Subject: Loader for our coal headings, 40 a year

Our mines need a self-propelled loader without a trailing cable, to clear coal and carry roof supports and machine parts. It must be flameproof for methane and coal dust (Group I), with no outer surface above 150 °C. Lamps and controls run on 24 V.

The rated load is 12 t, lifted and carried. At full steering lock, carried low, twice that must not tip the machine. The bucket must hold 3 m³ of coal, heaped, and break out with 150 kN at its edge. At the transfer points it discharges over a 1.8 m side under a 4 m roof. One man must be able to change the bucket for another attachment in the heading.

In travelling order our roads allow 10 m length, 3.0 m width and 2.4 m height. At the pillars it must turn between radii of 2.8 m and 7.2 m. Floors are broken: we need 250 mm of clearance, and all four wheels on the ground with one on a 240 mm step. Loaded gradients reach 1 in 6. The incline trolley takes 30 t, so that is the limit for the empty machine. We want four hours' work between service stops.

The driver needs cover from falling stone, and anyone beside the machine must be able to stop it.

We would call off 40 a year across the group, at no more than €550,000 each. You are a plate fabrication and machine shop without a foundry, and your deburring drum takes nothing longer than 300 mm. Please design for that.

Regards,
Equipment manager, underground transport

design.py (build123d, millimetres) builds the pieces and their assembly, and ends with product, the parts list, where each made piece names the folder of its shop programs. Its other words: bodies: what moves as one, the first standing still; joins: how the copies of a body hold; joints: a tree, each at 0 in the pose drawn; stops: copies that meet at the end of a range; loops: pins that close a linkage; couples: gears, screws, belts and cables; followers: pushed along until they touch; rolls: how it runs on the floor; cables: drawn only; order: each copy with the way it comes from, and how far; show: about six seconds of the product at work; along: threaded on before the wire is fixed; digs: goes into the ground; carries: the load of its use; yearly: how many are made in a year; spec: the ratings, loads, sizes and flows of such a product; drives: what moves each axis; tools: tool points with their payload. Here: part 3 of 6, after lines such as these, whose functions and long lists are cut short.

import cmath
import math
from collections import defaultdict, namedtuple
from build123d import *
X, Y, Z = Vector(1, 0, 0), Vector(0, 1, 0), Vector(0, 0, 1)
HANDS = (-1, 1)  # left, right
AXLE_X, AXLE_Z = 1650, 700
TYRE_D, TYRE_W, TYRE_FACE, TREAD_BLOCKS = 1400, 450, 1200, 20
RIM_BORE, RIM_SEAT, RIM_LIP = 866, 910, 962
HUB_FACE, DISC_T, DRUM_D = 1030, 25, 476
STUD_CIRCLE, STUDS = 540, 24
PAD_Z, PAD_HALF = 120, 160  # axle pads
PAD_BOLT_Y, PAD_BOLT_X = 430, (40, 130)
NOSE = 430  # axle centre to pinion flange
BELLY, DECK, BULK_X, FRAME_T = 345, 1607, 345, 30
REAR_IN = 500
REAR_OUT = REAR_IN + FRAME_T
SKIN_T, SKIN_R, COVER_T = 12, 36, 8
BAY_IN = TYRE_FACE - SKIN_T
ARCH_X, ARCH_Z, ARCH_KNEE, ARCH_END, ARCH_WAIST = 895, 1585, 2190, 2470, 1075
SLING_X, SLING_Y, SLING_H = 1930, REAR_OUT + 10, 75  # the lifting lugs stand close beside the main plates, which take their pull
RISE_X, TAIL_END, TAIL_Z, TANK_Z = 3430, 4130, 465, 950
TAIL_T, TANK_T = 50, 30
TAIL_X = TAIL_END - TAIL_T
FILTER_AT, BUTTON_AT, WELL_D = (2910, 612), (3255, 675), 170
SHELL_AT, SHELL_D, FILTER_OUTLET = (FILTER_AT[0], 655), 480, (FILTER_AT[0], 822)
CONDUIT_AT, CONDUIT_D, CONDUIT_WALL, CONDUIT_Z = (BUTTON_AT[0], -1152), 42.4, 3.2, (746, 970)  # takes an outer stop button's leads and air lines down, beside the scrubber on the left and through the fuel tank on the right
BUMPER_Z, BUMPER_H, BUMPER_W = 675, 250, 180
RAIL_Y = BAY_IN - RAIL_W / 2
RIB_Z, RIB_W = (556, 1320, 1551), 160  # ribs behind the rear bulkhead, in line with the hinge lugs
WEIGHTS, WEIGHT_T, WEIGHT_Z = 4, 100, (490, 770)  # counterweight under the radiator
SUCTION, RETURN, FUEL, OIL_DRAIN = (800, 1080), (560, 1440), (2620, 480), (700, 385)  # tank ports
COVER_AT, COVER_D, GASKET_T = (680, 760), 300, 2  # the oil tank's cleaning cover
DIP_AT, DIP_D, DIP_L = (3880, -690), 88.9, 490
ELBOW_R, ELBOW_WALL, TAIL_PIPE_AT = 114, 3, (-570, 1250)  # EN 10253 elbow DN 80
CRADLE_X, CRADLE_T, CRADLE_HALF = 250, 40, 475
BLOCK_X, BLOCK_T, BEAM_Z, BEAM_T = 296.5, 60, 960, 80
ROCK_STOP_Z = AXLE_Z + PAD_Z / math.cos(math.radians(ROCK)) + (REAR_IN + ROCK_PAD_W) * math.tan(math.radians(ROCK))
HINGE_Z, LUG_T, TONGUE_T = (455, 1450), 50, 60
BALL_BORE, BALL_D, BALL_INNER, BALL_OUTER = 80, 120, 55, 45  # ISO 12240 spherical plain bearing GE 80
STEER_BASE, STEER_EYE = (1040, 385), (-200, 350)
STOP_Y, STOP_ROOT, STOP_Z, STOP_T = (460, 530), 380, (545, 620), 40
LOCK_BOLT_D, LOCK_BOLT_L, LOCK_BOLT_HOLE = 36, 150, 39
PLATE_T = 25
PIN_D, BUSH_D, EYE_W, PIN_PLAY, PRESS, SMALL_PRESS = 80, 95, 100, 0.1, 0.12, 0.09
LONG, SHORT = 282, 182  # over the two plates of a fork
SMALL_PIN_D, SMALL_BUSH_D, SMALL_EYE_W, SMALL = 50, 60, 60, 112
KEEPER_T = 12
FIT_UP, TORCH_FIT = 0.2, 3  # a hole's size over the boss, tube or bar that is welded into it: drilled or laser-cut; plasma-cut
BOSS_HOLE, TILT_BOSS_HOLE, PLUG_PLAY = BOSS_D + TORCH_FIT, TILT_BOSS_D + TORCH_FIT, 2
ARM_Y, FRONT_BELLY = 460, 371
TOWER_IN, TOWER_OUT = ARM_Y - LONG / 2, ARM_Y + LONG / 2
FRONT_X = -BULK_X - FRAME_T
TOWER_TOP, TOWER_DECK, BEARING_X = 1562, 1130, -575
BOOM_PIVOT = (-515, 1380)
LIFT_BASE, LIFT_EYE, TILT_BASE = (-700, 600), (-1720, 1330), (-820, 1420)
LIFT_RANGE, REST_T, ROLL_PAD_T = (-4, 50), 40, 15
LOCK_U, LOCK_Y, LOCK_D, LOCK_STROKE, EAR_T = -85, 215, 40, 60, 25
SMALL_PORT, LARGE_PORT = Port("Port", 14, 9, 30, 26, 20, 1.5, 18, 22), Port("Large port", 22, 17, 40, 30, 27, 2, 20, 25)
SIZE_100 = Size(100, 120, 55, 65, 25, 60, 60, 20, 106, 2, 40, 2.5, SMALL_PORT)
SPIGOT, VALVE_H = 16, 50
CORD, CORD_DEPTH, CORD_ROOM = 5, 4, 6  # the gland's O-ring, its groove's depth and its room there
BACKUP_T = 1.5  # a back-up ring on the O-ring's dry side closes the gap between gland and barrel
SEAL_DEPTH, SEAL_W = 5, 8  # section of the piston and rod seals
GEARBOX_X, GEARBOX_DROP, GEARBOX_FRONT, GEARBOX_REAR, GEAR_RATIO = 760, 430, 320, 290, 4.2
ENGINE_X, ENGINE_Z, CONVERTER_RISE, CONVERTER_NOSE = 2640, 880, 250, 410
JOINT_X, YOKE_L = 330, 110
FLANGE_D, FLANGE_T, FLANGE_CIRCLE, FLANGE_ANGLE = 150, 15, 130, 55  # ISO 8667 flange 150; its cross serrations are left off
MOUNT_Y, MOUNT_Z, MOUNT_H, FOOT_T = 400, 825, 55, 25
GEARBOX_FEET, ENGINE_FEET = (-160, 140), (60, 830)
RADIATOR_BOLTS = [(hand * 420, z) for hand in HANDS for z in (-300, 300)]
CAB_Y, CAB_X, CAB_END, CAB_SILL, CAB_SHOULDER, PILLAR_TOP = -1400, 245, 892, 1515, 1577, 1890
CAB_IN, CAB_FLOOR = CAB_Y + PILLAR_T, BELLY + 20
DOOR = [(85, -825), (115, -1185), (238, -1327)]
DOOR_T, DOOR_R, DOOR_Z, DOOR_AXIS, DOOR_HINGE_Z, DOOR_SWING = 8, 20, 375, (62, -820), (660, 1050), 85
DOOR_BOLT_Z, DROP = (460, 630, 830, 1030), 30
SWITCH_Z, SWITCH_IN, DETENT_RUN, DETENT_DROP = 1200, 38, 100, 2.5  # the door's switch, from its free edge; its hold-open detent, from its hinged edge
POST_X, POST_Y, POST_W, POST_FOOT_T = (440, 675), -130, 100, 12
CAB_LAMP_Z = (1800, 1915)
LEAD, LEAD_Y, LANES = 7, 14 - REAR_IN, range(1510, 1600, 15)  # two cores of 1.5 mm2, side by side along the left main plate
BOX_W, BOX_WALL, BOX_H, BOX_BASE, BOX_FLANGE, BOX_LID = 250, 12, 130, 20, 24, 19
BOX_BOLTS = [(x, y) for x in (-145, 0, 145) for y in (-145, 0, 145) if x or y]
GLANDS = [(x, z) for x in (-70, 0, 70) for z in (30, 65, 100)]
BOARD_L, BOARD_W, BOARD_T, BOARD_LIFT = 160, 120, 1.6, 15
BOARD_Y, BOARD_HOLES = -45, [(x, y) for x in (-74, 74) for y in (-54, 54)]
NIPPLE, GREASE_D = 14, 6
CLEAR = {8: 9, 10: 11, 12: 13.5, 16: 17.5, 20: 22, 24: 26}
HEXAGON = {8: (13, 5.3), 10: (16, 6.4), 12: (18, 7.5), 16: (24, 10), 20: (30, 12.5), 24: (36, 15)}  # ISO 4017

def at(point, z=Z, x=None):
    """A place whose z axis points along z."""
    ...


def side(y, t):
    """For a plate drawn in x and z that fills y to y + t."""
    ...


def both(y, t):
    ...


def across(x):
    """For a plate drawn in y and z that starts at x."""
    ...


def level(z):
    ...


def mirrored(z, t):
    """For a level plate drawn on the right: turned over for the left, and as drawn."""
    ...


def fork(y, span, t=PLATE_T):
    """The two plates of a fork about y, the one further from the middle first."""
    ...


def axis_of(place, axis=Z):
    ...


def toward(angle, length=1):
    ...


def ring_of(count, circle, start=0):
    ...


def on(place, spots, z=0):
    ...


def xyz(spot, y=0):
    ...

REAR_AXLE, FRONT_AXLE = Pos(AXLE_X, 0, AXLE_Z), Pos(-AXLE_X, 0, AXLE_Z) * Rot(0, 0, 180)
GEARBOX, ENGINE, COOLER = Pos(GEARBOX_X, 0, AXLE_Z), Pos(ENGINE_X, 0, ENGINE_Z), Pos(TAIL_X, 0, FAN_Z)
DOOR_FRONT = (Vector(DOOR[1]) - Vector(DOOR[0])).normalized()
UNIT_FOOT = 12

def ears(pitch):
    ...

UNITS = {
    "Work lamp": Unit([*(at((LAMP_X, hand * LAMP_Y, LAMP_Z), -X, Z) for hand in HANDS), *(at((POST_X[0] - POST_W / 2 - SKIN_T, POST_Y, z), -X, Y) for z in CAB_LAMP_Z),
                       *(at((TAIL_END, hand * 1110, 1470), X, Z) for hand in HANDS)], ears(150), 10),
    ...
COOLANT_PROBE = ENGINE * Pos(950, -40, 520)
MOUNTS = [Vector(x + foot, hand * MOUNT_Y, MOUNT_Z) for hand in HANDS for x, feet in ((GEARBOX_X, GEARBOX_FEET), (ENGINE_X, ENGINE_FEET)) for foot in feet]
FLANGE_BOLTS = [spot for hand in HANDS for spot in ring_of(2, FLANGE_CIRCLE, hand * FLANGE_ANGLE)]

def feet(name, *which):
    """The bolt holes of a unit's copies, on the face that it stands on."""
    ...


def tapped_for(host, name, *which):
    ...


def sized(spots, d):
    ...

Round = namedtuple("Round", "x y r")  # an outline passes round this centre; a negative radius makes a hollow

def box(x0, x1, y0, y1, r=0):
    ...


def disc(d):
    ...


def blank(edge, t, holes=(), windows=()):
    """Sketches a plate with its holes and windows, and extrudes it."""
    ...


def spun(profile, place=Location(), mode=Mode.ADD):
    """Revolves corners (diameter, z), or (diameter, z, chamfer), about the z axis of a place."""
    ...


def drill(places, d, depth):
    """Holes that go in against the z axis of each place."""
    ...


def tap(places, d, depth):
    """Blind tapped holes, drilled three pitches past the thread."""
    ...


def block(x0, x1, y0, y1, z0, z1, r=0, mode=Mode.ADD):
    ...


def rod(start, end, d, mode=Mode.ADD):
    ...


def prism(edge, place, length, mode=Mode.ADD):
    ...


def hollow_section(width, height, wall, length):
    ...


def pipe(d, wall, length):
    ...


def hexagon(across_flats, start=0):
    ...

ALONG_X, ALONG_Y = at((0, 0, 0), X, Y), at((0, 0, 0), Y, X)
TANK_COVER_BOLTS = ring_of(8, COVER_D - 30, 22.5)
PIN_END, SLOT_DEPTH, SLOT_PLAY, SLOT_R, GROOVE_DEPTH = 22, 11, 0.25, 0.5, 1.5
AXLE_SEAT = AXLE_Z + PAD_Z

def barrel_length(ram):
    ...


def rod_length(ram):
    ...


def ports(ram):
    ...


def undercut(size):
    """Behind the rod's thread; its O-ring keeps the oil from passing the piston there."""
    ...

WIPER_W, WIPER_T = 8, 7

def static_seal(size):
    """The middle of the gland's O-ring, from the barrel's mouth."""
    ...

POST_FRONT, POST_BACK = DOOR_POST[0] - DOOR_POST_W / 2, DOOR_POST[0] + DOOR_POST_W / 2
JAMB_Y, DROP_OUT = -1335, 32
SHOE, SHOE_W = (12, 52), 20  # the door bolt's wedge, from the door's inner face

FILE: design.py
def make_lamp_bar():
    host = across(0)
    with BuildPart() as plate:
        blank(box(POST_Y - 95, POST_Y + 95, CAB_LAMP_Z[0] - 60, CAB_LAMP_Z[1] + 60, 15), SKIN_T, [*tapped_for(host, "Work lamp", 2, 3), *((POST_Y, z, 30) for z in CAB_LAMP_Z)])
    return plate.part


# ---------------------------------------------------------------- Flameproof control box

BOX_RIM = 165
GLAND_PLACES = [at((x, BOX_W / 2, z), Y) for x, z in GLANDS]


def make_box_base():
    with BuildPart() as plate:
        blank(box(-205, 205, -145, 145, 15), BOX_BASE, sized(UNITS["Box base"].feet, CLEAR[12]))
        tap(on(Pos(0, BOARD_Y, 0), BOARD_HOLES, BOX_BASE), 3, 8)
    return plate.part


def make_box_wall():
    with BuildPart() as tube:
        hollow_section(BOX_W, BOX_W, BOX_WALL, BOX_H)
        drill(GLAND_PLACES, 16, BOX_WALL)
    return tube.part


def make_box_flange():
    opening = BOX_W / 2 - BOX_WALL
    with BuildPart() as plate:
        blank(box(-BOX_RIM, BOX_RIM, -BOX_RIM, BOX_RIM, 20), BOX_FLANGE, sized(BOX_BOLTS, 12), [box(-opening, opening, -opening, opening, BOX_WALL)])
    return plate.part


def make_box_lid():
    with BuildPart() as plate:
        blank(box(-BOX_RIM, BOX_RIM, -BOX_RIM, BOX_RIM, 20), BOX_LID, sized(BOX_BOLTS, CLEAR[12]))
    return plate.part


def make_shutdown_board():
    with BuildPart() as board:
        blank(box(-BOARD_L / 2, BOARD_L / 2, -BOARD_W / 2, BOARD_W / 2), BOARD_T, sized(BOARD_HOLES, 3.2))
    return board.part


# ---------------------------------------------------------------- Bought: wheels and axles

def make_tyre():
    """Solid rubber, with staggered tread grooves. Drawn about z, outer face up."""
    half, r = TYRE_W / 2, TYRE_D / 2
    wall = [(RIM_SEAT / 2, half - 30), (RIM_LIP / 2 + 1, half - 30), (RIM_LIP / 2 + 1, half - 8), (520, half - 8), (524, half - 2), (600, half), (640, half - 6), (r - 8, half - 16), (r, half - 45), (r, 12), (r - 25, 8)]
    with BuildPart() as tyre:
        spun([(2 * x, z) for x, z in wall] + [(2 * x, -z) for x, z in wall[::-1]])
        for hand in HANDS:
            with BuildSketch(Plane.YZ.offset(r - 45)) as groove_sketch:
                Polygon(*((hand * y, hand * z) for y, z in ((-15, half + 5), (-15, 130), (-85, 0), (-52, 0), (15, 122), (15, half + 5))), align=None)
            cutter = extrude(groove_sketch.sketch, amount=60, dir=X, mode=Mode.PRIVATE)
            add([Rot(0, 0, 360 * (k + hand / 8) / TREAD_BLOCKS) * cutter for k in range(TREAD_BLOCKS)], mode=Mode.SUBTRACT)
    return tyre.part


def make_rim():
    """Band, flanges, lock ring and disc; z is the distance from the machine's middle."""
    out, inner, face = TYRE_FACE - 30, TYRE_FACE - TYRE_W + 30, HUB_FACE + DISC_T
    with BuildPart() as rim:
        spun([(DRUM_D + 2, HUB_FACE), (RIM_BORE, HUB_FACE), (RIM_BORE, inner - 20), (RIM_LIP, inner - 20, 4), (RIM_LIP, inner), (RIM_SEAT, inner), (RIM_SEAT, out), (RIM_LIP, out),
              (RIM_LIP, out + 26, 6), (925, out + 26), (925, out + 14), (905, out + 14), (905, out + 30, 4), (RIM_BORE, out + 30, 4), (RIM_BORE, face), (DRUM_D + 2, face)])
        drill(on(Location(), ring_of(STUDS, STUD_CIRCLE), face), CLEAR[20], DISC_T)
    return rim.part


SUN_D, PLANET_D, GEAR_Y = 72, 143, (1098, 1158)
PAD_HOLES = [Pos(way * x, hand * PAD_BOLT_Y, PAD_Z) for hand in HANDS for way in (-1, 1) for x in PAD_BOLT_X]
AXLE_ENDS = [at((0, 0, 0), hand * Y, X) for hand in HANDS]


def make_axle_housing():
    """Bowl, arms, pads, brake housings, spindles and ring gears."""
    ring = SUN_D + 2 * PLANET_D + 3
    outer = [(460, 110), (220, 300), (220, 640), (510, 660), (510, 880), (300, 880), (300, 866), (480, 866), (480, 690), (160, 680), (160, 1082), (400, 1082), (400, GEAR_Y[1]), (ring, GEAR_Y[1]), (ring, 1097), (0, 1097)]
    inner = [(420, 100), (170, 290), (170, 630), (80, 650), (80, 1040), (60.2, 1040), (60.2, 1100), (0, 1100)]
    with BuildPart() as housing:
        spun([(d, -z) for d, z in outer[::-1]] + outer, ALONG_Y)
        for hand in HANDS:
            block(-PAD_HALF, PAD_HALF, *sorted((hand * 330, hand * 610)), -PAD_Z, PAD_Z)
        rod((-180, 0, 0), (FLANGE_T + 45 - NOSE, 0, 0), 160)
        spun([(d, -z) for d, z in inner[::-1]] + inner, ALONG_Y, Mode.SUBTRACT)
        rod((-150, 0, 0), (-NOSE, 0, 0), 92, Mode.SUBTRACT)
        drill(PAD_HOLES, 24, 45)
    return housing.part


def make_brake_pack():
    """Fixed discs, ring piston and the springs that clamp them.."""
    plates = [corner for z in (770, 794, 818, 842) for corner in ((460, z), (320, z), (320, z + 13), (460, z + 13))]
    with BuildPart() as pack:
        spun([(480, 735), (310, 735), (310, 759), (460, 759), *plates, (460, 866), (480, 866)])
        for x, y in ring_of(10, 400):
            rod((x, y, 690), (x, y, 735), 48)
    return pack.part


def make_hub_bearings():
    """Two taper roller bearings 32032 and their spacer.."""
    with BuildPart() as pair:
        spun([(160, 900), (239.9, 900), (239.9, 951), (185, 951), (185, 1020), (239.9, 1020), (239.9, 1071), (160, 1071)])
    return pair.part


def make_hub():
    """Brake discs, bearing barrel, wheel flange with studs, drum, planet carrier with its planets, and cover."""
    rotors = [corner for z in (760, 784, 808, 832) for corner in ((296, z), (450, z), (450, z + 9), (296, z + 9))]
    cover = TYRE_FACE - 22
    with BuildPart() as hub:
        spun([(240, 899), (200, 899), (200, 885), (270, 885), (270, 750), (296, 750), *rotors, (296, 1000), (600, 1000), (600, HUB_FACE), (DRUM_D, HUB_FACE), (DRUM_D, cover, 6), (380, cover), (374, cover + 12), (330, cover + 12), (326, cover + 16),
              (0, cover + 16), (0, GEAR_Y[1] + 4), (420, GEAR_Y[1] + 4), (420, 1078), (200, 1078), (200, 1072), (240, 1072)])
        for x, y in ring_of(3, SUN_D + PLANET_D + 1.5):
            rod((x, y, GEAR_Y[0]), (x, y, GEAR_Y[1] + 4), PLANET_D)
        with BuildSketch(Plane.XY.offset(HUB_FACE)):
            with PolarLocations(STUD_CIRCLE / 2, STUDS):
                Circle(10)
        extrude(amount=DISC_T + 24)
        with BuildSketch(Plane.XY.offset(cover)):
            with PolarLocations(212, 30):
                RegularPolygon(10, 6)
        extrude(amount=8)
    return hub.part


def make_half_shafts():
    """Differential, crown wheel, both half shafts and their sun gears.."""
    half = [(0, GEAR_Y[1]), (SUN_D, GEAR_Y[1]), (SUN_D, GEAR_Y[0]), (60, GEAR_Y[0]), (60, 130), (170, 90)]
    with BuildPart() as shafts:
        spun([*half, (170, 75), (390, 75), (390, 46), (270, 32.2), (170, 32.2), *((d, -z) for d, z in half[::-1])], ALONG_Y)
    return shafts.part


def flange_holes(face):
    """The four bolt holes of a shaft flange whose face lies on a place."""
    return on(face, FLANGE_BOLTS)


def flanged(face, neck, length):
    """Adds a shaft's tapped flange, and its neck behind it."""
    spun([(0, 0), (FLANGE_D, 0), (FLANGE_D, -FLANGE_T), (neck, -FLANGE_T), (neck, -length), (0, -length)], face)
    drill(flange_holes(face), 12, FLANGE_T)


def facing(x, way, z=0):
    return at((x, 0, z), way, Y)


PINION_FACE = facing(-NOSE, -X)


def make_pinion():
    with BuildPart() as shaft:
        flanged(PINION_FACE, 70, 60)
        spun([(0, 135), (62.4, 135), (90, 195), (91.8, 200), (91.8, NOSE - 60), (0, NOSE - 60)], facing(0, -X))
    return shaft.part


# ---------------------------------------------------------------- Bought: engine and drive line

ENGINE_HOLES = {12: ("Air starter", "Compressor", "Alternator", "Intake arrester")}


def within(host, places):
    return [host.inverse() * place for place in places]


def mount_feet(spots, root):
    for x in spots:
        for hand in HANDS:
            block(x - 55, x + 55, *sorted((hand * root, hand * (MOUNT_Y + 50))), 0, FOOT_T, 10)
            drill([Pos(x, hand * MOUNT_Y, FOOT_T)], CLEAR[16], FOOT_T)


def make_engine():
    """Six in line, about its crank axis: flywheel housing, block, sump, head, timing case, jacketed manifold and turbine, injection pump."""
    with BuildPart() as engine:
        rod((0, 0, 0), (120, 0, 0), 500)  # SAE 3
        block(120, 920, -165, 165, -120, 350)
        block(200, 880, -140, 140, -320, -120, 40)
        block(130, 910, -150, 150, 350, 500, 15)
        block(150, 890, -110, 110, 500, 580, 50)
        block(920, 980, -340, 340, -120, 330)
        block(900, 980, -90, 60, 330, 520, 20)
        rod((150, -215, 420), (890, -215, 420), 140)
        rod((440, -290, 540), (660, -290, 540), 200)
        rod((550, -290, 540), (550, -420, 540), 110)
        block(150, 890, 150, 260, 380, 480, 20)
        block(250, 520, 165, 280, 130, 290, 20)
        rod((330, -220, 60), (330, -220, 280), 120)
        block(40, 120, 160, 310, -260, -40)
        mount_feet(ENGINE_FEET, 160)
        rod((0, 0, 0), (100, 0, 0), 450, Mode.SUBTRACT)
        rod((0, 0, 0), (980, 0, 0), 90.2, Mode.SUBTRACT)
        for k in range(6):
            rod((195 + 130 * k, 0, 100), (195 + 130 * k, 0, 340), 110, Mode.SUBTRACT)
            rod((195 + 130 * k, 0, 0), (195 + 130 * k, 0, 100), 60, Mode.SUBTRACT)
        drill(within(ENGINE, [spot for unit in ENGINE_HOLES[12] for spot in feet(unit)]), 12, 22)
        drill(within(ENGINE, [COOLANT_PROBE]), 16, 60)
    return engine.part

def make_converter():
    with BuildPart() as housing:
        spun([(0, 0), (500, 0), (500, -60), (400, -200), (0, -200)], ALONG_X)
        prism([Round(-200, 0, 115), Round(0, -20, 150), Round(200, 0, 115), Round(0, CONVERTER_RISE, 150)], across(-310), 110)
        rod((-185, 0, 0), (0, 0, 0), 360, Mode.SUBTRACT)
        prism([Round(0, 0, 130), Round(0, CONVERTER_RISE, 130)], across(-285), 55, Mode.SUBTRACT)
        rod((-285, 0, 0), (0, 0, 0), 90.2, Mode.SUBTRACT)
        rod((-310, 0, CONVERTER_RISE), (-210, 0, CONVERTER_RISE), 60.2, Mode.SUBTRACT)
        drill(within(ENGINE, feet("Pump")), 16, 28)
    return housing.part


def make_crankshaft():
    """With flywheel, converter wheels, drive gear and damper."""
    gear = CONVERTER_RISE - 1
    with BuildPart() as shaft:
        spun([(0, -280), (gear, -280), (gear, -235), (90, -235), (90, -170), (340, -170, 50), (340, 0, 50), (90, 0), (90, 30), (420, 30), (420, 90), (90, 90), (90, 982), (200, 982), (200, 1015), (0, 1015)], ALONG_X)
    return shaft.part


CONVERTER_FACE = facing(-CONVERTER_NOSE, -X, CONVERTER_RISE)
INPUT_FACE, REAR_FACE, FRONT_FACE = facing(GEARBOX_REAR, X, GEARBOX_DROP), facing(GEARBOX_REAR, X), facing(-GEARBOX_FRONT, -X)
PINION_D, WHEEL_D = 140, GEARBOX_DROP - 142


def make_converter_shaft():
    with BuildPart() as shaft:
        flanged(CONVERTER_FACE, 60, 198)
        rod((-280, 0, CONVERTER_RISE), (-235, 0, CONVERTER_RISE), CONVERTER_RISE - 1)
    return shaft.part


def make_gearbox():
    lift = MOUNT_Z + MOUNT_H - AXLE_Z
    with BuildPart() as case:
        mount_feet(GEARBOX_FEET, 150)
    with BuildPart() as case_with_feet:
        add(Pos(0, 0, lift) * case.part)
        prism([Round(0, 0, 175), Round(0, GEARBOX_DROP, 175)], across(-220), 440)
        block(-140, 140, -90, 90, GEARBOX_DROP + 130, GEARBOX_DROP + 240, 20)  # shift valves
        prism([Round(0, 0, 155), Round(0, GEARBOX_DROP, 155)], across(-180), 360, Mode.SUBTRACT)
        for z, start, end in ((0, -220, 220), (GEARBOX_DROP / 2, -210, 210), (GEARBOX_DROP, -210, 220)):
            rod((start, 0, z), (end, 0, z), 60.2, Mode.SUBTRACT)
    return case_with_feet.part


def make_input_shaft():
    with BuildPart() as shaft:
        flanged(INPUT_FACE, 60, GEARBOX_REAR + 209.5)
        rod((100, 0, GEARBOX_DROP), (179.5, 0, GEARBOX_DROP), PINION_D)
    return shaft.part


def make_clutch_shaft():
    """Its two gears and the drums of the powershift clutches."""
    with BuildPart() as shaft:
        spun([(0, -209.5), (60, -209.5), (60, -175), (PINION_D, -175), (PINION_D, -100), (60, -100), (60, -85), (210, -85), (210, -10), (60, -10), (60, 10), (210, 10), (210, 85), (60, 85), (60, 100),
              (WHEEL_D, 100), (WHEEL_D, 175), (60, 175), (60, 209.5), (0, 209.5)], facing(0, X, GEARBOX_DROP / 2))
    return shaft.part


def make_output_shaft():
    with BuildPart() as shaft:
        flanged(REAR_FACE, 60, GEARBOX_REAR)
        flanged(FRONT_FACE, 60, GEARBOX_FRONT)
        rod((-179.5, 0, 0), (-100, 0, 0), WHEEL_D)
        rod((150, 0, 0), (179.5, 0, 0), 90)
    return shaft.part


def shaft_flange(face):
    spun([(0, 0), (FLANGE_D, 0), (FLANGE_D, FLANGE_T), (60, FLANGE_T), (60, 70), (0, 70)], face)
    drill([hole * level(FLANGE_T) for hole in flange_holes(face)], CLEAR[12], FLANGE_T)


def straight_shaft(length):
    half = [(0, 0), (FLANGE_D, 0), (FLANGE_D, FLANGE_T), (60, FLANGE_T), *([(60, 70), (115, 70, 15), (115, 170, 15), (80, 170)] if length > 400 else [])]
    with BuildPart() as shaft:
        spun(half + [(d, length - z, *chamfer) for d, z, *chamfer in half[::-1]], ALONG_X)
        for face in (facing(0, -X), facing(length, X)):
            drill(flange_holes(face), CLEAR[12], FLANGE_T)
    return shaft.part


GEARBOX_END, FRONT_FLANGE_X = GEARBOX_X + GEARBOX_REAR, -JOINT_X - YOKE_L
UPPER_SHAFT_L, REAR_SHAFT_L, FRONT_SHAFT_L = ENGINE_X - CONVERTER_NOSE - GEARBOX_END, AXLE_X - NOSE - GEARBOX_END, AXLE_X - NOSE + FRONT_FLANGE_X


def make_upper_shaft():
    return straight_shaft(UPPER_SHAFT_L)


def make_rear_shaft():
    return straight_shaft(REAR_SHAFT_L)


def make_front_shaft():
    """From its tapped flange behind the centre bearing to the front axle; 1 between its shoulders and the race."""
    race = BEARING_X + 50 - FRONT_FLANGE_X
    with BuildPart() as shaft:
        flanged(facing(0, X), 60, 200)
        rod((race + 1, 0, 0), (race + 30, 0, 0), 75)
        rod((race - 51, 0, 0), (70 - FRONT_SHAFT_L, 0, 0), 80)
        shaft_flange(facing(-FRONT_SHAFT_L, X))
    return shaft.part


def fork_ears(root):
    """A cardan yoke about the joint's centre: two ears across y, joined on the +x side."""
    for hand in HANDS:
        prism([Round(0, 0, 24), (root + 14, -24), (root + 14, 24)], side(hand * 50 - 10, 20), 20)
    block(root, root + 16, -60, 60, -24, 24)
    rod((0, -60, 0), (0, 60, 0), 28.1, Mode.SUBTRACT)


def make_flange_yoke():
    with BuildPart() as yoke:
        fork_ears(44)
        shaft_flange(facing(YOKE_L, -X) * Pos(0, 0, 0))
        rod((20, 0, 0), (44, 0, 0), 61, Mode.SUBTRACT)
    return yoke.part


def make_spider():
    with BuildPart() as cross:
        for way in (Y, Z):
            rod(way * -59, way * 59, 28)
            rod(way * -39.7, way * 39.7, 36)
    return cross.part


def make_slip_sleeve():
    with BuildPart() as sleeve:
        fork_ears(50)
        rod((62, 0, 0), (400, 0, 0), 84)
        prism(hexagon(56.2), across(150), 250, Mode.SUBTRACT)  # spline
    return sleeve.part


def make_slip_shaft():
    with BuildPart() as shaft:
        fork_ears(50)
        rod((62, 0, 0), (200, 0, 0), 76)
        prism(hexagon(56), across(200), 250)
    return shaft.part


def make_rubber_mount():
    with BuildPart() as mount:
        spun([(0, -28), (16, -28), (16, 0), (105, 0), (105, 6), (90, 14), (90, MOUNT_H - 14), (105, MOUNT_H - 6), (105, MOUNT_H), (16, MOUNT_H), (16, MOUNT_H - 25), (0, MOUNT_H - 25)])
    return mount.part


RADIATOR_HOLES = [at((0, y, z), X) for y, z in RADIATOR_BOLTS]


def make_radiator():
    """Core, tanks, fan shroud, the fan motor's bridge and a finger guard."""
    with BuildPart() as cooler:
        block(-180, 0, -450, 450, -400, 400)
        with Locations(*((-90, y, 0) for y in range(-360, 361, 40))):
            Box(180, 10, 640, mode=Mode.SUBTRACT)
        spun([(620, -320), (640, -320), (640, -180), (620, -180)], ALONG_X)
        block(-340, -320, -320, 320, -60, 60)
        for d in range(140, 630, 30):
            spun([(d, -326), (d + 10, -326), (d + 10, -321), (d, -321)], ALONG_X)
        rod((-340, 0, 0), (-320, 0, 0), 40, Mode.SUBTRACT)
        drill(RADIATOR_HOLES, 12, 25)
    return cooler.part


def make_fan_motor():
    with BuildPart() as motor:
        spun([(30.1, -340), (115, -340), (115, -450, 12), (0, -450), (0, -400), (30.1, -400)], ALONG_X)
    return motor.part


def make_fan():
    with BuildPart() as fan:
        spun([(0, -399.7), (30, -399.7), (30, -290), (170, -290), (170, -220), (0, -220)], ALONG_X)
        for k in range(7):
            prism(box(-55, 55, -3, 3), Rot(360 * k / 7, 0, 0) * Pos(-255, 0, 60) * Rot(0, 0, 62), 235)
    return fan.part


# ---------------------------------------------------------------- Bought: units on a foot or flange

def foot(name, width=0):
    """Adds a unit's foot: a plate round its bolt holes."""
    unit = UNITS[name]
    x, y = (max(spot[k] for spot in unit.feet) + 1.4 * unit.bolt for k in (0, 1))
    blank(box(-x, x, -max(y, width / 2), max(y, width / 2), unit.bolt), UNIT_FOOT, sized(unit.feet, CLEAR[unit.bolt]))


def round_unit(name, profile):
    with BuildPart() as unit:
        foot(name, profile[0][0])
        spun([(0, UNIT_FOOT), *profile, (0, profile[-1][1])])
    return unit.part


def square_unit(name, length, width, height):
    with BuildPart() as unit:
        foot(name, width)
        block(-length / 2, length / 2, -width / 2, width / 2, UNIT_FOOT, height, 8)
    return unit.part


def vessel(name, d, length):
    """A closed cylinder that lies on two saddles."""
    middle = d / 2 + 30
    with BuildPart() as unit:
        foot(name, d / 2)
        spun([(0, -length / 2), (d, -length / 2, d / 6), (d, length / 2, d / 6), (0, length / 2)], facing(0, X, middle))
        for x in (-length / 4, length / 4):
            block(x - 15, x + 15, -d / 4, d / 4, UNIT_FOOT, middle - d / 4)
    return unit.part


def lamp(name):
    return round_unit(name, [(90, UNIT_FOOT), (105, 40), (105, 100), (112, 100), (112, 125, 3), (92, 125), (92, 118)])


def make_work_lamp():
    return lamp("Work lamp")


def make_tail_lamp():
    return lamp("Tail lamp")


def make_pump():
    return round_unit("Pump", [(120, UNIT_FOOT), (120, 70), (150, 70), (150, 210, 15)])


def make_air_starter():
    return round_unit("Air starter", [(110, UNIT_FOOT), (110, 110), (125, 110), (125, 320, 12)])


def make_compressor():
    return round_unit("Compressor", [(150, UNIT_FOOT), (150, 90), (170, 90), (170, 250, 20)])


def make_alternator():
    return round_unit("Alternator", [(140, UNIT_FOOT), (140, 70), (175, 70), (175, 290, 15)])


def make_intake_arrester():
    return round_unit("Intake arrester", [(100, UNIT_FOOT), (100, 60), (190, 60), (190, 130), (110, 130), (110, 200)])


def make_exhaust_arrester():
    return round_unit("Exhaust arrester", [(200, UNIT_FOOT), (200, 190, 15)])


def make_exhaust_elbow():
    """It starts along z and turns toward x."""
    with BuildPart() as elbow:
        with BuildSketch() as section:
            Circle(DIP_D / 2)
            Circle(DIP_D / 2 - ELBOW_WALL, mode=Mode.SUBTRACT)
        revolve(section.sketch, Axis((ELBOW_R, 0, 0), Y), 90)
    return elbow.part


def make_tank_gasket():
    with BuildPart() as ring:
        blank(disc(COVER_D), GASKET_T, [(0, 0, COVER_D - 60), *sized(TANK_COVER_BOLTS, CLEAR[10])])
    return ring.part


def make_isolator():
    return square_unit("Isolator", 110, 200, 150)


def make_air_filter():
    return round_unit("Air filter", [(240, UNIT_FOOT), (280, 40), (280, 600, 30)])


def make_air_receiver():
    return vessel("Air receiver", 440, 1220)


def make_accumulator():
    return vessel("Accumulator", 160, 480)


def make_fire_bottle():
    return round_unit("Fire bottle", [(190, UNIT_FOOT), (190, 440, 45), (50, 440), (50, 520)])


def make_filler():
    return round_unit("Filler", [(120, UNIT_FOOT), (120, 30), (115, 30), (115, 52, 6)])


def make_filler_breather():
    """Fuel and oil tank breathe through a filter under the rim of its cap."""
    return round_unit("Filler breather", [(120, UNIT_FOOT), (120, 20), (85, 20), (85, 30), (115, 30), (115, 70, 6)])


def make_main_valve():
    with BuildPart() as valve:
        foot("Main valve")
        block(-220, 220, -160, 160, UNIT_FOOT, 150, 6)
        for x in range(-160, 161, 80):
            rod((x, 0, 150), (x, 0, 200), 55)  # the spools' pilot caps
    return valve.part


def make_brake_valve():
    return square_unit("Brake valve", 110, 90, 130)


def make_manifold():
    with BuildPart() as manifold:
        foot("Manifold", 140)
        block(-160, 160, -55, 55, -PLATE_T - 10, 35, 25)
    return manifold.part


def make_centre_bearing():
    with BuildPart() as housing:
        foot("Centre bearing")
        spun([(0, UNIT_FOOT), (140, UNIT_FOOT), (130, 50), (0, 50)])
        drill([level(50)], 60.1, 50)
    return housing.part


def make_methane_sensor():
    return square_unit("Methane sensor", 140, 120, 145)


def make_seat():
    """On its suspension base; the driver faces +y."""
    with BuildPart() as seat:
        foot("Seat")
        block(-160, 160, -150, 150, UNIT_FOOT, 270, 30)
        prism([(-260, 270, 30), (230, 270, 30), (230, 390, 50), (-130, 370, 30), (-175, 900, 40), (-265, 900, 40)], across(-240), 480)
        prism(box(-262, -185, 890, 1080, 30), across(-130), 260)
    return seat.part


def make_pedal():
    with BuildPart() as pedal:
        foot("Pedal", 130)
        prism([(-65, UNIT_FOOT), (40, UNIT_FOOT), (40, 70), (85, 190), (72, 197)], across(-38), 76)
    return pedal.part


def make_joystick():
    return round_unit("Joystick", [(72, UNIT_FOOT), (66, 50), (20, 75), (20, 110), (42, 125), (46, 210, 12)])


def make_twin_lever():
    """One lever for the ejector; the other, behind a gate, for the bucket's lock."""
    with BuildPart() as valve:
        add(square_unit("Twin lever", 84, 60, 50))
        for x, y in ears(44):
            spun([(0, 50), (12, 50), (12, 120), (30, 125), (30, 160, 8), (0, 160)], Pos(x, y))
    return valve.part


def knob(name):
    return round_unit(name, [(60, UNIT_FOOT), (60, 40), (16, 40), (16, 60), (44, 60), (44, 78, 6)])


def make_park_valve():
    return knob("Park valve")


def make_fire_knob():
    return knob("Fire knob")


def make_display():
    """Its screen slopes up away from the driver."""
    with BuildPart() as display:
        foot("Display", 70)
        prism([(35, UNIT_FOOT), (35, 120), (25, 130), (-35, 30), (-35, UNIT_FOOT)], across(-95), 190)
    return display.part


def make_stop_button():
    return round_unit("Stop button", [(60, UNIT_FOOT), (60, 40), (28, 40), (28, 50), (62, 50), (62, 66, 8)])


def make_start_button():
    return round_unit("Start button", [(60, UNIT_FOOT), (60, 55), (36, 55), (36, 70, 3)])


def make_door_switch():
    """Its sensing nose reaches through the foot, to 4 from the shut door."""
    with BuildPart() as switch:
        add(square_unit("Door switch", 50, 40, 50))
        rod((0, 0, 0), (0, 0, 4 - SKIN_T), 30)
    return switch.part


def make_cable_cleat():
    origin = UNITS["Cable cleat"].places[0].position
    with BuildPart() as cleat:
        foot("Cable cleat")
        block(-15, 15, origin.Z - LANES[-1] - 12, -11, 0, 26, 3)
        for z in LANES:
            rod((-15, origin.Z - z, LEAD_Y - origin.Y), (15, origin.Z - z, LEAD_Y - origin.Y), LEAD, Mode.SUBTRACT)
    return cleat.part


def make_grommet(d, wall):
    with BuildPart() as ring:
        spun([(d - 12, -3, 1), (d + 4, -3, 1), (d + 4, 0), (d, 0), (d, wall), (d + 4, wall), (d + 4, wall + 3, 1), (d - 12, wall + 3, 1)])
    return ring.part


def make_conduit_bush():
    """Its ribs grip the conduit's bore."""
    bore = CONDUIT_D - 2 * CONDUIT_WALL
    with BuildPart() as ring:
        spun([(bore - 4, -8), (bore, -8, 1), (bore, 0), (CONDUIT_D, 0), (CONDUIT_D, 3, 1), (bore - 4, 3, 1)])
    return ring.part


LOCK_RISE, LOCK_END = -LOCK_U - PLATE_T, -70


def make_lock_cylinder():
    with BuildPart() as barrel:
        foot("Lock cylinder")
        block(-60, 60, -30, 30, UNIT_FOOT, LOCK_RISE)
        rod((LOCK_END, 0, LOCK_RISE), (80, 0, LOCK_RISE), 76)
        rod((LOCK_END, 0, LOCK_RISE), (-40, 0, LOCK_RISE), LOCK_D + 0.1, Mode.SUBTRACT)
        rod((-40, 0, LOCK_RISE), (LOCK_STROKE, 0, LOCK_RISE), 50, Mode.SUBTRACT)
    return barrel.part


def make_lock_pin():
    with BuildPart() as plunger:
        spun([(0, -195), (LOCK_D, -195, 6), (LOCK_D, -40), (49.9, -40), (49.9, 0), (0, 0)], facing(0, X, LOCK_RISE))
    return plunger.part


def make_filter_element():
    with BuildPart() as element:
        pipe(280, 69.5, TYRE_FACE - REAR_OUT)
    return element.part


def probe(length):
    with BuildPart() as sensor:
        blank(hexagon(27), 14)
        spun([(0, -length), (9, -length), (9, -12), (16, -12), (16, 0), (20, 0), (20, 45), (0, 45)])
    return sensor.part


def make_temperature_probe():
    return probe(50)


def make_level_probe():
    return probe(330)


def make_holding_valve():
    with BuildPart() as valve:
        block(-26, 26, -26, 26, 0, VALVE_H, 4)
        rod((0, 0, -16), (0, 0, 0), LARGE_PORT.thread)
    return valve.part


HINGE_H = 80
HINGE_TO_POST = POST_FRONT - DOOR_AXIS[0]


def make_hinge_pintle():
    with BuildPart() as half:
        spun([(0, -HINGE_H), (30, -HINGE_H), (30, 0), (15.9, 0), (15.9, 50, 2), (0, 50)])
        prism([(0, 0), (HINGE_TO_POST, 16), (HINGE_TO_POST, 40), (0, 14)], level(-HINGE_H), HINGE_H)
    return half.part


def make_hinge_socket():
    """With the tail that stops the open door against the post."""
    tail, nose = 46, 9
    place = toward(math.degrees(math.acos((HINGE_TO_POST - nose) / tail)) + DOOR_SWING, tail)
    leaf = [Vector(DOOR[0]) + DOOR_FRONT * run - Vector(DOOR_AXIS) for run in (8, 38)]
    with BuildPart() as half:
        blank(disc(30), HINGE_H)
        prism([(0, 0), *((p.X, p.Y) for p in leaf), (0, -14)], level(0), HINGE_H)
        prism([Round(0, 0, 8), Round(place.X, place.Y, nose)], level(20), 40)
        rod((0, 0, 0), (0, 0, 55), 16, Mode.SUBTRACT)
    return half.part


BOLT_GUIDES = (400, 900)
BOLT_CASE_HOLES = [at((0, 0, z), -X) for z in DOOR_BOLT_Z]


def make_door_bolt_case():
    with BuildPart() as case:
        block(0, 16, -22, 22, 400, 1100)
        for z in (*BOLT_GUIDES, 1000):
            block(16, DROP_OUT + 18, -18, 18, z, z + 40)
        rod((DROP_OUT, 0, 400), (DROP_OUT, 0, 1100), 20.2, Mode.SUBTRACT)
        drill(BOLT_CASE_HOLES, 10, 16)
    return case.part


def make_door_bolt():
    """As the door is pushed to, its shoe rides up the floor's edge on a slope of 25 degrees and drops into the floor."""
    low, heel = BOLT_GUIDES[1] + 40, BELLY + 3
    with BuildPart() as bolt:
        prism([(SHOE[0], heel), (SHOE[1], CAB_FLOOR + 2), (SHOE[1], CAB_FLOOR + 4), (SHOE[0], CAB_FLOOR + 4)], side(-SHOE_W / 2, SHOE_W), SHOE_W)
        rod((DROP_OUT, 0, CAB_FLOOR), (DROP_OUT, 0, CAB_SILL + 25), 19.9)
        rod((DROP_OUT, -35, CAB_SILL + 28), (DROP_OUT, 35, CAB_SILL + 28), 16)  # reached from outside through the grille
        block(DROP_OUT - 12, DROP_OUT + 75, -12, 12, low, 1000 - DROP)
    return bolt.part


DETENT_LIFT = DOOR_Z - CAB_FLOOR


def make_detent_case():
    with BuildPart() as case:
        block(-15, 18, -15, 15, DETENT_LIFT, 100)
        rod((0, 0, DETENT_LIFT), (0, 0, 30), 16.2, Mode.SUBTRACT)
        rod((0, 0, 30), (0, 0, 40 + DETENT_DROP + 0.5), 22, Mode.SUBTRACT)
    return case.part


def make_detent_pin():
    """Its ball end slides on the cab's floor."""
    with BuildPart() as plunger:
        spun([(0, 8), (16, 8), (16, 30 + DETENT_DROP), (21.8, 30 + DETENT_DROP), (21.8, 40 + DETENT_DROP), (0, 40 + DETENT_DROP)])
        with Locations((0, 0, 8)):
            Sphere(7.99)
    return plunger.part


# ---------------------------------------------------------------- Bought: standard parts

def make_ball_inner():
    with BuildPart() as ring:
        Sphere(52.5)
        block(-60, 60, -60, 60, -BALL_INNER / 2, BALL_INNER / 2, mode=Mode.INTERSECT)
        drill([level(30)], BALL_BORE, 60)
    return ring.part


def make_ball_outer():
    with BuildPart() as ring:
        Cylinder(BALL_D / 2, BALL_OUTER)
        Sphere(52.55, mode=Mode.SUBTRACT)
    return ring.part


def make_o_ring(bore, cord):
    with BuildPart() as ring:
        Torus((bore + cord) / 2, cord / 2)
    return ring.part


def make_backup_ring(bore):
    """Endless, of hard rubber; it is stretched into its groove like the O-ring."""
    with BuildPart() as ring:
        blank(disc(bore), BACKUP_T, [(0, 0, bore - 2 * CORD_DEPTH)])
    return ring.part


def make_piston_seal(bore):
    """Its lip is drawn as it is before the barrel squeezes it."""
    root, half = bore - 2 * SEAL_DEPTH, SEAL_W / 2
    with BuildPart() as ring:
        spun([(root, -half), (bore - 2, -half), (bore + 1.9, 0), (bore - 2, half), (root, half)])
    return ring.part


def make_rod_seal(rod_d):
    root, half = rod_d + 2 * SEAL_DEPTH, SEAL_W / 2
    with BuildPart() as ring:
        spun([(root, -half), (rod_d + 2, -half), (rod_d - 2, 0), (rod_d + 2, half), (root, half)])
    return ring.part


def make_wiper(rod_d):
    with BuildPart() as ring:
        spun([(rod_d + 1, 0), (rod_d + WIPER_W + 0.1, 0), (rod_d + WIPER_W + 0.1, WIPER_T), (rod_d - 1.2, WIPER_T)])
    return ring.part


def make_bolt(d, length):
    with BuildPart() as bolt:
        blank(hexagon(HEXAGON[d][0]), HEXAGON[d][1])
        rod((0, 0, -length), (0, 0, 0), d)
    return bolt.part


def make_lock_bolt():
    with BuildPart() as bolt:
        blank(hexagon(55), 22.5)
        rod((0, 0, -LOCK_BOLT_L), (0, 0, 0), LOCK_BOLT_D)
    return bolt.part


def make_lock_nut():
    with BuildPart() as nut:
        blank(hexagon(55), 31, [(0, 0, LOCK_BOLT_D)])
    return nut.part


def make_set_screw():
    """Drawn from its tip."""
    with BuildPart() as screw:
        rod((0, 0, 0), (0, 0, 16), NIPPLE)
        prism(hexagon(21), level(16), 9)
    return screw.part


def make_plug():
    with BuildPart() as plug:
        blank(hexagon(32), 12)
        rod((0, 0, -SKIN_T), (0, 0, 0), 24)
    return plug.part


def make_button_screw(d, length):
    with BuildPart() as screw:
        spun([(0, -length), (d, -length), (d, 0), (1.75 * d, 0), (1.75 * d, 0.1 * d), (1.4 * d, 0.38 * d), (0.7 * d, 0.55 * d), (0, 0.55 * d)])
    return screw.part


def make_wheel_nut():
    with BuildPart() as nut:
        blank(hexagon(30, 30), 18, [(0, 0, 20)])
    return nut.part


def make_latch():
    with BuildPart() as screw:
        spun([(0, -15), (10, -15), (10, 0), (30, 0), (30, 4), (14, 4), (14, 18), (0, 18)])
        block(-9, 9, -32, 32, 18, 28, 6)
    return screw.part


def make_nipple():
    with BuildPart() as nipple:
        blank(hexagon(17), 5)
        spun([(0, -9), (NIPPLE, -9), (NIPPLE, 0), (10, 0), (10, 8), (16, 8), (16, 11), (0, 11)])
    return nipple.part


def make_cable_gland():
    with BuildPart() as gland:
        blank(hexagon(19), 3.5)
        spun([(0, -8), (16, -8), (16, 0), (15.2, 0), (15.2, 5.5), (21.2, 5.5), (21.2, 25, 3), (0, 25)])
        drill([level(25)], 8.5, 33)
    return gland.part


def make_standoff():
    with BuildPart() as post:
        blank(hexagon(5.5), BOARD_LIFT)
        rod((0, 0, -6), (0, 0, 0), 3)
        drill([level(BOARD_LIFT)], 3, 7)
    return post.part


def make_board_screw():
    with BuildPart() as screw:
        spun([(0, -6), (3, -6), (3, 0), (5.6, 0), (5.6, 2.4, 1), (0, 2.4)])
    return screw.part


# ---------------------------------------------------------------- Putting it together

PLACES, BODIES, JOINS = defaultdict(list), defaultdict(list), []
FAR = 3000  # a crane's move


def paired(mine, others):
    """Pairs copies in their order: one to one, or several of one list to each of the other."""
    count = max(len(mine), len(others))
    return [(mine[k * len(mine) // count], others[k * len(others) // count]) for k in range(count)]


def plain(vector):
    return [round(v, 4) + 0 for v in vector]


class Stage:
    """Pieces that are put together aside, in this order. It notes each copy's place, body and joins."""

    def __init__(self, name, body):
        self.name, self.body, self.steps = name, body, []

    def list(self, piece, places, body=None):
        places = places if isinstance(places, list) else [places]
        names = [f"{piece}-{len(PLACES[piece]) + k + 1}" for k in range(len(places))]
        PLACES[piece] += places
        BODIES[body or self.body] += names
        return names

    def step(self, names, way, travel=FAR, **more):
        move = {"path": [plain(v) for v in way]} if isinstance(way, list) else {"from": plain(way), "travel": travel}
        self.steps.append({"put": names, **move, **more})

    def put(self, piece, places, way=Z, travel=FAR, body=None, **joins):
        """way: where it comes from: a vector, a list of moves, or a function of its place."""
        names, moves = self.list(piece, places, body), defaultdict(list)
        for name, place in zip(names, PLACES[piece][-len(names):]):
            move = way(place) if callable(way) else way
            moves[str([plain(v) for v in move] if isinstance(move, list) else plain(move))].append((name, move))
        for alike in moves.values():
            self.step([name for name, _ in alike], alike[0][1], travel)
        for kind, partners in joins.items():
            JOINS.extend([a, b, kind] for others in partners for a, b in paired(names, others))
        return names

    def take(self, other, way=Z, travel=FAR, **more):
        self.steps.append({"group": other.name, "steps": other.steps})
        self.step(["@" + other.name], way, travel, **more)

    def bolt(self, d, length, places, head=0, body=None, out=None):
        """Hexagon bolts whose heads lie so far above these places. out: their further moves into the open."""
        return self.put(f"Bolt M{d}x{length}", [place * level(head) for place in places], pulled(length + 2, out), length + 2, body)

    def unit(self, name, *which, way=axis_of, travel=FAR, out=None):
        places = [place for k, place in enumerate(UNITS[name].places) if not which or k in which]
        names = self.put(name, places, way, travel)
        self.bolt(UNITS[name].bolt, {8: 20, 10: 25, 12: 25, 16: 35}[UNITS[name].bolt], feet(name, *which), UNIT_FOOT, out=out)
        return names

    def bosses(self, frame, plates, span=SHORT, piece="Pin boss"):
        self.put(piece, [frame * turn * level(span / 2) for turn in (Location(), Rot(180, 0, 0))], axis_of, 100, weld=[plates])

    def plugs(self, middle, half, tube):
        self.put("Tube plug", [at(middle + Y * hand * (half - SKIN_T) - Z * (PLUG_PLAY - FIT_UP) / 2, hand * Y, X) for hand in HANDS], axis_of, 30, weld=[tube])

    def sleeve(self, spot, y, plates, piece="Sleeve"):
        return self.put(piece, at(xyz(spot, y), Y, X), Y, 250, weld=[plates])

    def bushes(self, spot, y, seat, piece="Bush"):
        self.put(piece, [at(xyz(spot, y + hand * EYE_W / 2), hand * Y, X) for hand in HANDS], axis_of, 110, press=[seat])

    def pin(self, size, frame, body, way=1, out=()):
        """The pin, its keeper with two bolts, and its grease nipple."""
        axis = axis_of(frame)
        self.put(size.name, frame, [axis * way * (2 * size.face + PIN_END + 10), *out], body=body)
        self.put(size.keeper, frame * level(size.face), [axis_of(frame, X) * 12, axis * 40, *out], body=body)
        self.bolt(12, 25, on(frame, size.bolts, size.face + KEEPER_T), body=body, out=out)
        self.put("Nipple", frame * level(size.face + PIN_END), [axis * 10, *out], body=body)


def pulled(length, out):
    """The way of a bolt: along its axis, then by these moves, or by the moves that a function gives for its place."""
    return (lambda place: [axis_of(place) * length, *(out(place) if callable(out) else out)]) if out else axis_of


def off_shaft(place):
    """Along the cardan shaft to its middle, and away from it."""
    return [X * -place.position.X, outward(place) * 600]


def beside_shaft(place):
    return [outward(place) * 150, Z * FAR]


def outward(place):
    return Y * math.copysign(1, place.position.Y)


def back(place):
    return -axis_of(place)


def pivot(spot, y=0, keeper=X):
    """A pin's frame across the machine: z toward its keeper, on the outer side."""
    return at(xyz(spot, y), Y if y > 0 else -Y, keeper)


def cylinder(ram, name, base, end, pin_axis, port_side):
    """Welds and fills one cylinder, whose base eye lies at base and its rod eye at end. Gives its stage, its ends and axes, its ports, and its barrel's and piston's copies."""
    size, along = ram.size, (end - base).normalized()
    port_way = (port_side - along * along.dot(port_side)).normalized()
    frame, length = at(base, along, port_way), (end - base).length
    small, number = size is SIZE_100, size.bore
    eye_name, bush_name, width = {100: ("Small eye", "Small bush", SMALL_EYE_W), 160: ("Eye", "Bush", EYE_W), 250: ("Tilt eye", "Tilt bush", EYE_W)}[number]
    floor = frame * level(size.foot + size.cap)
    mouth, shoulder = floor * level(barrel_length(ram)), frame * level(length - size.foot - rod_length(ram))
    shell, plunger, stuffing = Stage(name + " cylinder", name + " barrel"), Stage(name + " rod", name + " rod"), Stage(name + " gland", name + " barrel")

    tube = shell.put(ram.name + " barrel", floor, along)
    lid = shell.put(f"Cap {number}", floor, -along, 100, weld=[tube])
    ring = shell.put(eye_name, at(base - pin_axis * width / 2, pin_axis, along), -along, 100, weld=[lid])
    stubs = [floor * at((size.outside / 2, 0, z), X, Z) for z in ports(ram)]
    shell.put(size.port.name, stubs, axis_of, 40, weld=[tube])
    shell.put(bush_name, at(base, pin_axis, along), pin_axis, 110, press=[ring])

    bar = plunger.put(ram.name + " rod", shoulder, along)
    ring = plunger.put(eye_name, at(end - pin_axis * width / 2, pin_axis, -along), along, 100, weld=[bar])
    plunger.put(bush_name, at(end, pin_axis, along), pin_axis, 110, press=[ring])
    nut = stuffing.put(f"Gland {number}", mouth, along)
    stuffing.put(f"Back-up ring {number}", mouth * level(static_seal(size) + CORD_ROOM / 2), -along, 60)
    stuffing.put(f"O ring {number - 2 * CORD_DEPTH}x{CORD}", mouth * level(static_seal(size)), -along, 60)
    stuffing.put(f"Rod seal {size.rod}", mouth * level(-size.gland / 4), along, 100)
    stuffing.put(f"Wiper {size.rod}", mouth * level(size.head - WIPER_T), along, 30, press=[nut])
    plunger.take(stuffing, -along, 1000)
    plunger.put(f"O ring {undercut(size):g}x{size.cord}", shoulder * level(-size.pitch), -along, 150)
    head = plunger.put(f"Piston {number}", shoulder * level(-size.piston), -along, 150)
    plunger.put(f"Piston seal {number}", shoulder * level(-size.piston / 2), -along, 100)
    shell.take(plunger, along, 1000)
    if not small:
        shell.put("Holding valve", stubs[0] * level(size.port.height), axis_of, 40)
    return Fitted(shell, name, base, end, along, pin_axis, [stub * level(size.port.height + VALVE_H * (k == 0 and not small)) for k, stub in enumerate(stubs)], tube[0], head[0], ram)


Fitted = namedtuple("Fitted", "stage name base end along axis ports barrel piston ram")

# The rear frame, welded
rear = Stage("rear frame", "rear frame")
belly = rear.put("Front belly plate", level(BELLY))
sides = rear.put("Left side", both(REAR_IN, FRAME_T)[0], -Y, weld=[belly]) + rear.put("Right side", both(REAR_IN, FRAME_T)[1], Y, weld=[belly])
wall = rear.put("Rear bulkhead", across(BULK_X), -X, weld=[sides, belly])
FUEL_PORT = at(xyz(FUEL, REAR_IN), -Y, X)
rear.put("Port", FUEL_PORT, [Y * -40, Z * FAR], weld=[sides[1:]])
for z in RIB_Z:
    rear.put("Bulkhead rib", level(z), weld=[sides, wall])
rear.put("Engine belly plate", side(-REAR_IN, 2 * REAR_IN), -Z, weld=[sides])
for way in (-1, 1):
    rear.put("Cross beam", Pos(AXLE_X + way * (BLOCK_X + BLOCK_T / 2), 0, BEAM_Z), weld=[sides])
rear.put("Rocking stop", [Pos(AXLE_X, 0, 0) * place for place in mirrored(ROCK_STOP_Z, FRAME_T)], -Z, weld=[sides])
STEER_LUG_Z = [HINGE_Z[0] - SMALL / 2, HINGE_Z[0] + SMALL / 2 - PLATE_T]
for z in STEER_LUG_Z:
    rear.put("Steering base lug", [at((STEER_BASE[0], hand * STEER_BASE[1], z), Z, hand * Y) for hand in HANDS], weld=[sides])
rear.put("Mount bracket", [at(spot - Z * FRAME_T, Z, X * math.copysign(1, spot.Y)) for spot in MOUNTS], [X * 20, Z * FAR], weld=[sides])
HINGE_PINS = [at((0, 0, z), Z, Y) for z in HINGE_Z]
for frame, z in zip(HINGE_PINS, HINGE_Z):
    lugs = rear.put("Hinge lug", [level(z + LONG / 2 - LUG_T), level(z - LONG / 2)], -X, weld=[wall])
    rear.bosses(frame, lugs, LONG, "Hinge boss")
for z in STOP_Z:
    rear.put("Steering stop", mirrored(z, STOP_T), -X, weld=[wall])
BAYS = both(REAR_OUT, BAY_IN - REAR_OUT)
arches = rear.put("Wheel arch", BAYS, outward, weld=[sides])
rear.put("Lifting lug", [Pos(SLING_X, 0, ARCH_Z + SKIN_T) * place for place in both(SLING_Y, PLATE_T)], weld=[arches])
floors = rear.put("Tank floor", BAYS, outward, weld=[sides, arches])
tail = rear.put("Tail plate", across(TAIL_X), X, weld=[sides, floors])
rear.put("Tail pipe", at((TAIL_X - 10, *TAIL_PIPE_AT), X, Y), X, weld=[tail])
for k in range(WEIGHTS):
    rear.put("Counterweight", across(TAIL_X - (k + 1) * WEIGHT_T), weld=[sides])
ELBOWS = [at(xyz(FILTER_AT, -REAR_IN), Y, X + Z), at(xyz(FILTER_OUTLET, -REAR_IN), Y, Z)]
rear.put("Exhaust elbow", ELBOWS, [Y * 200, Z * FAR], weld=[sides[:1]])
rear.put("Filter spigot", at(xyz(FILTER_AT, -REAR_OUT), -Y, X), -Y, weld=[sides[:1]])
shell = rear.put("Filter shell", at(xyz(SHELL_AT, -REAR_OUT), -Y, X), -Y, weld=[sides[:1]])
tops = rear.put("Bay shelf", level(TANK_Z - TANK_T), -Y, weld=[sides[:1], arches[:1], tail]) + rear.put("Fuel tank top", level(TANK_Z - TANK_T), Y, weld=[sides[1:], arches[1:], tail])
panel = Stage("left bay side", "rear frame")
skins = panel.put("Left bay side", both(BAY_IN, SKIN_T)[0])
well = panel.put("Button well", at(xyz(BUTTON_AT, -BAY_IN), Y, X), Y, weld=[skins])
panel.put("Button plate", at(xyz(BUTTON_AT, 70 - BAY_IN), Y, X), Y, weld=[well])
panel.put("Filter ring", at(xyz(FILTER_AT, -TYRE_FACE), -Y, X), -Y, weld=[skins])

rear.take(panel, -Y)
panel = Stage("right bay side", "rear frame")  # its button well is a pocket in the fuel tank, welded tight
skins += panel.put("Right bay side", both(BAY_IN, SKIN_T)[1])
well += panel.put("Button well", at(xyz(BUTTON_AT, BAY_IN), -Y, -X), -Y, weld=[skins[1:]])
panel.put("Button plate", at(xyz(BUTTON_AT, BAY_IN - 70), -Y, -X), -Y, weld=[well[1:]])
rear.take(panel, Y)
JOINS += [[skin, other, "weld"] for k, skin in enumerate(skins) for other in (arches[k], floors[k], tops[k], tail[0])] + [[skins[0], shell[0], "weld"]]
conduit = rear.put("Conduit", [Pos(CONDUIT_AT[0], y, CONDUIT_Z[0]) for y in (CONDUIT_AT[1], -CONDUIT_AT[1])], weld=[tops, well])
rear.put("Hood rail", [Pos(0, hand * RAIL_Y, DECK - 20) for hand in HANDS], weld=[skins, tail])
BUMPER_X = TAIL_END + BUMPER_W / 2
bumper = rear.put("Bumper", Pos(BUMPER_X, 0, BUMPER_Z) * side(-TYRE_FACE, 2 * TYRE_FACE), X, weld=[tail])
rear.put("Tow lug", [Pos(TAIL_END + BUMPER_W, 0, BUMPER_Z) * place for place in both(1155, PLATE_T)], X, weld=[bumper])
floor = rear.put("Oil tank floor", level(BELLY), Y, weld=[sides[1:]])
rear.put("Suction pipe", Location(), Y, weld=[sides[1:]])
rear.put("Return pipe", Location(), Y, weld=[sides[1:]])
rear.put("Oil baffle", across((SUCTION[0] + RETURN[0]) / 2), Y, weld=[sides[1:], floor])
wrap = rear.put("Oil tank wall", level(BELLY + SKIN_T), Y, weld=[sides[1:], floor])
end = rear.put("Oil tank back", across(CAB_END - SKIN_T), Y, weld=[sides[1:], floor, wrap])
rear.put("Oil tank top", level(DECK - SKIN_T), weld=[sides[1:], wrap, end])

machine = Stage("machine", "rear frame")
machine.take(rear)
WHEELS = {f"{end} {name} wheel": axle * ends for end, axle, order in (("front", FRONT_AXLE, AXLE_ENDS[::-1]), ("rear", REAR_AXLE, AXLE_ENDS)) for name, ends in zip(("left", "right"), order)}


def axle(end, place, body, shaft):
    """One bought axle, as it comes."""
    stage = Stage(end + " axle", body)
    hubs = {name: frame for name, frame in WHEELS.items() if name.startswith(end)}
    parts = stage.list("Axle housing", place) + stage.list("Brake pack", list(hubs.values())) + stage.list("Hub bearings", list(hubs.values()))
    parts += stage.list("Pinion", place, shaft) + stage.list("Half shafts", place, end + " half shafts")
    stage.step(parts + [copy for name, frame in hubs.items() for copy in stage.list("Hub", frame, name)], Z)
    return stage


# The front frame, welded; then its axle, shaft and hinge bearings
front = Stage("front frame", "front frame")
floor = front.put("Tower floor", level(FRONT_BELLY))
wall = front.put("Front bulkhead", across(FRONT_X), weld=[floor])
inner = front.put("Inner tower", both(TOWER_IN, PLATE_T), weld=[floor, wall])
web = front.put("Bearing wall", across(BEARING_X - PLATE_T), weld=[floor, inner])
deck = front.put("Tower deck", level(TOWER_DECK), weld=[inner, wall, web])
cheeks = front.put("Tilt lug", fork(0, SHORT), weld=[deck, wall])
TILT_BASE_PIN = pivot(TILT_BASE)
front.bosses(TILT_BASE_PIN, cheeks, SHORT, "Tilt boss")
pads = front.put("Axle pad", [Pos(-AXLE_X, 0, 0) * place for place in mirrored(AXLE_SEAT, CRADLE_T)], weld=[inner])
front.put("Boom rest", [place for hand in HANDS for place in fork(hand * ARM_Y, SHORT + REST_T - PLATE_T, REST_T)], weld=[pads])
outer = front.put("Outer tower", both(TOWER_OUT - PLATE_T, PLATE_T), outward, weld=[floor, wall, pads])
BOOM_PINS, LIFT_BASE_PINS = ([pivot(spot, hand * ARM_Y, keeper) for hand in HANDS] for spot, keeper in ((BOOM_PIVOT, -X), (LIFT_BASE, Z)))
for k in (0, 1):
    front.bosses(BOOM_PINS[k], [outer[k], inner[k]], LONG)
    front.bosses(LIFT_BASE_PINS[k], [outer[k], inner[k]], LONG, "Deep boss")
front.put("Tongue", [level(z - TONGUE_T / 2) for z in HINGE_Z], X, weld=[wall])
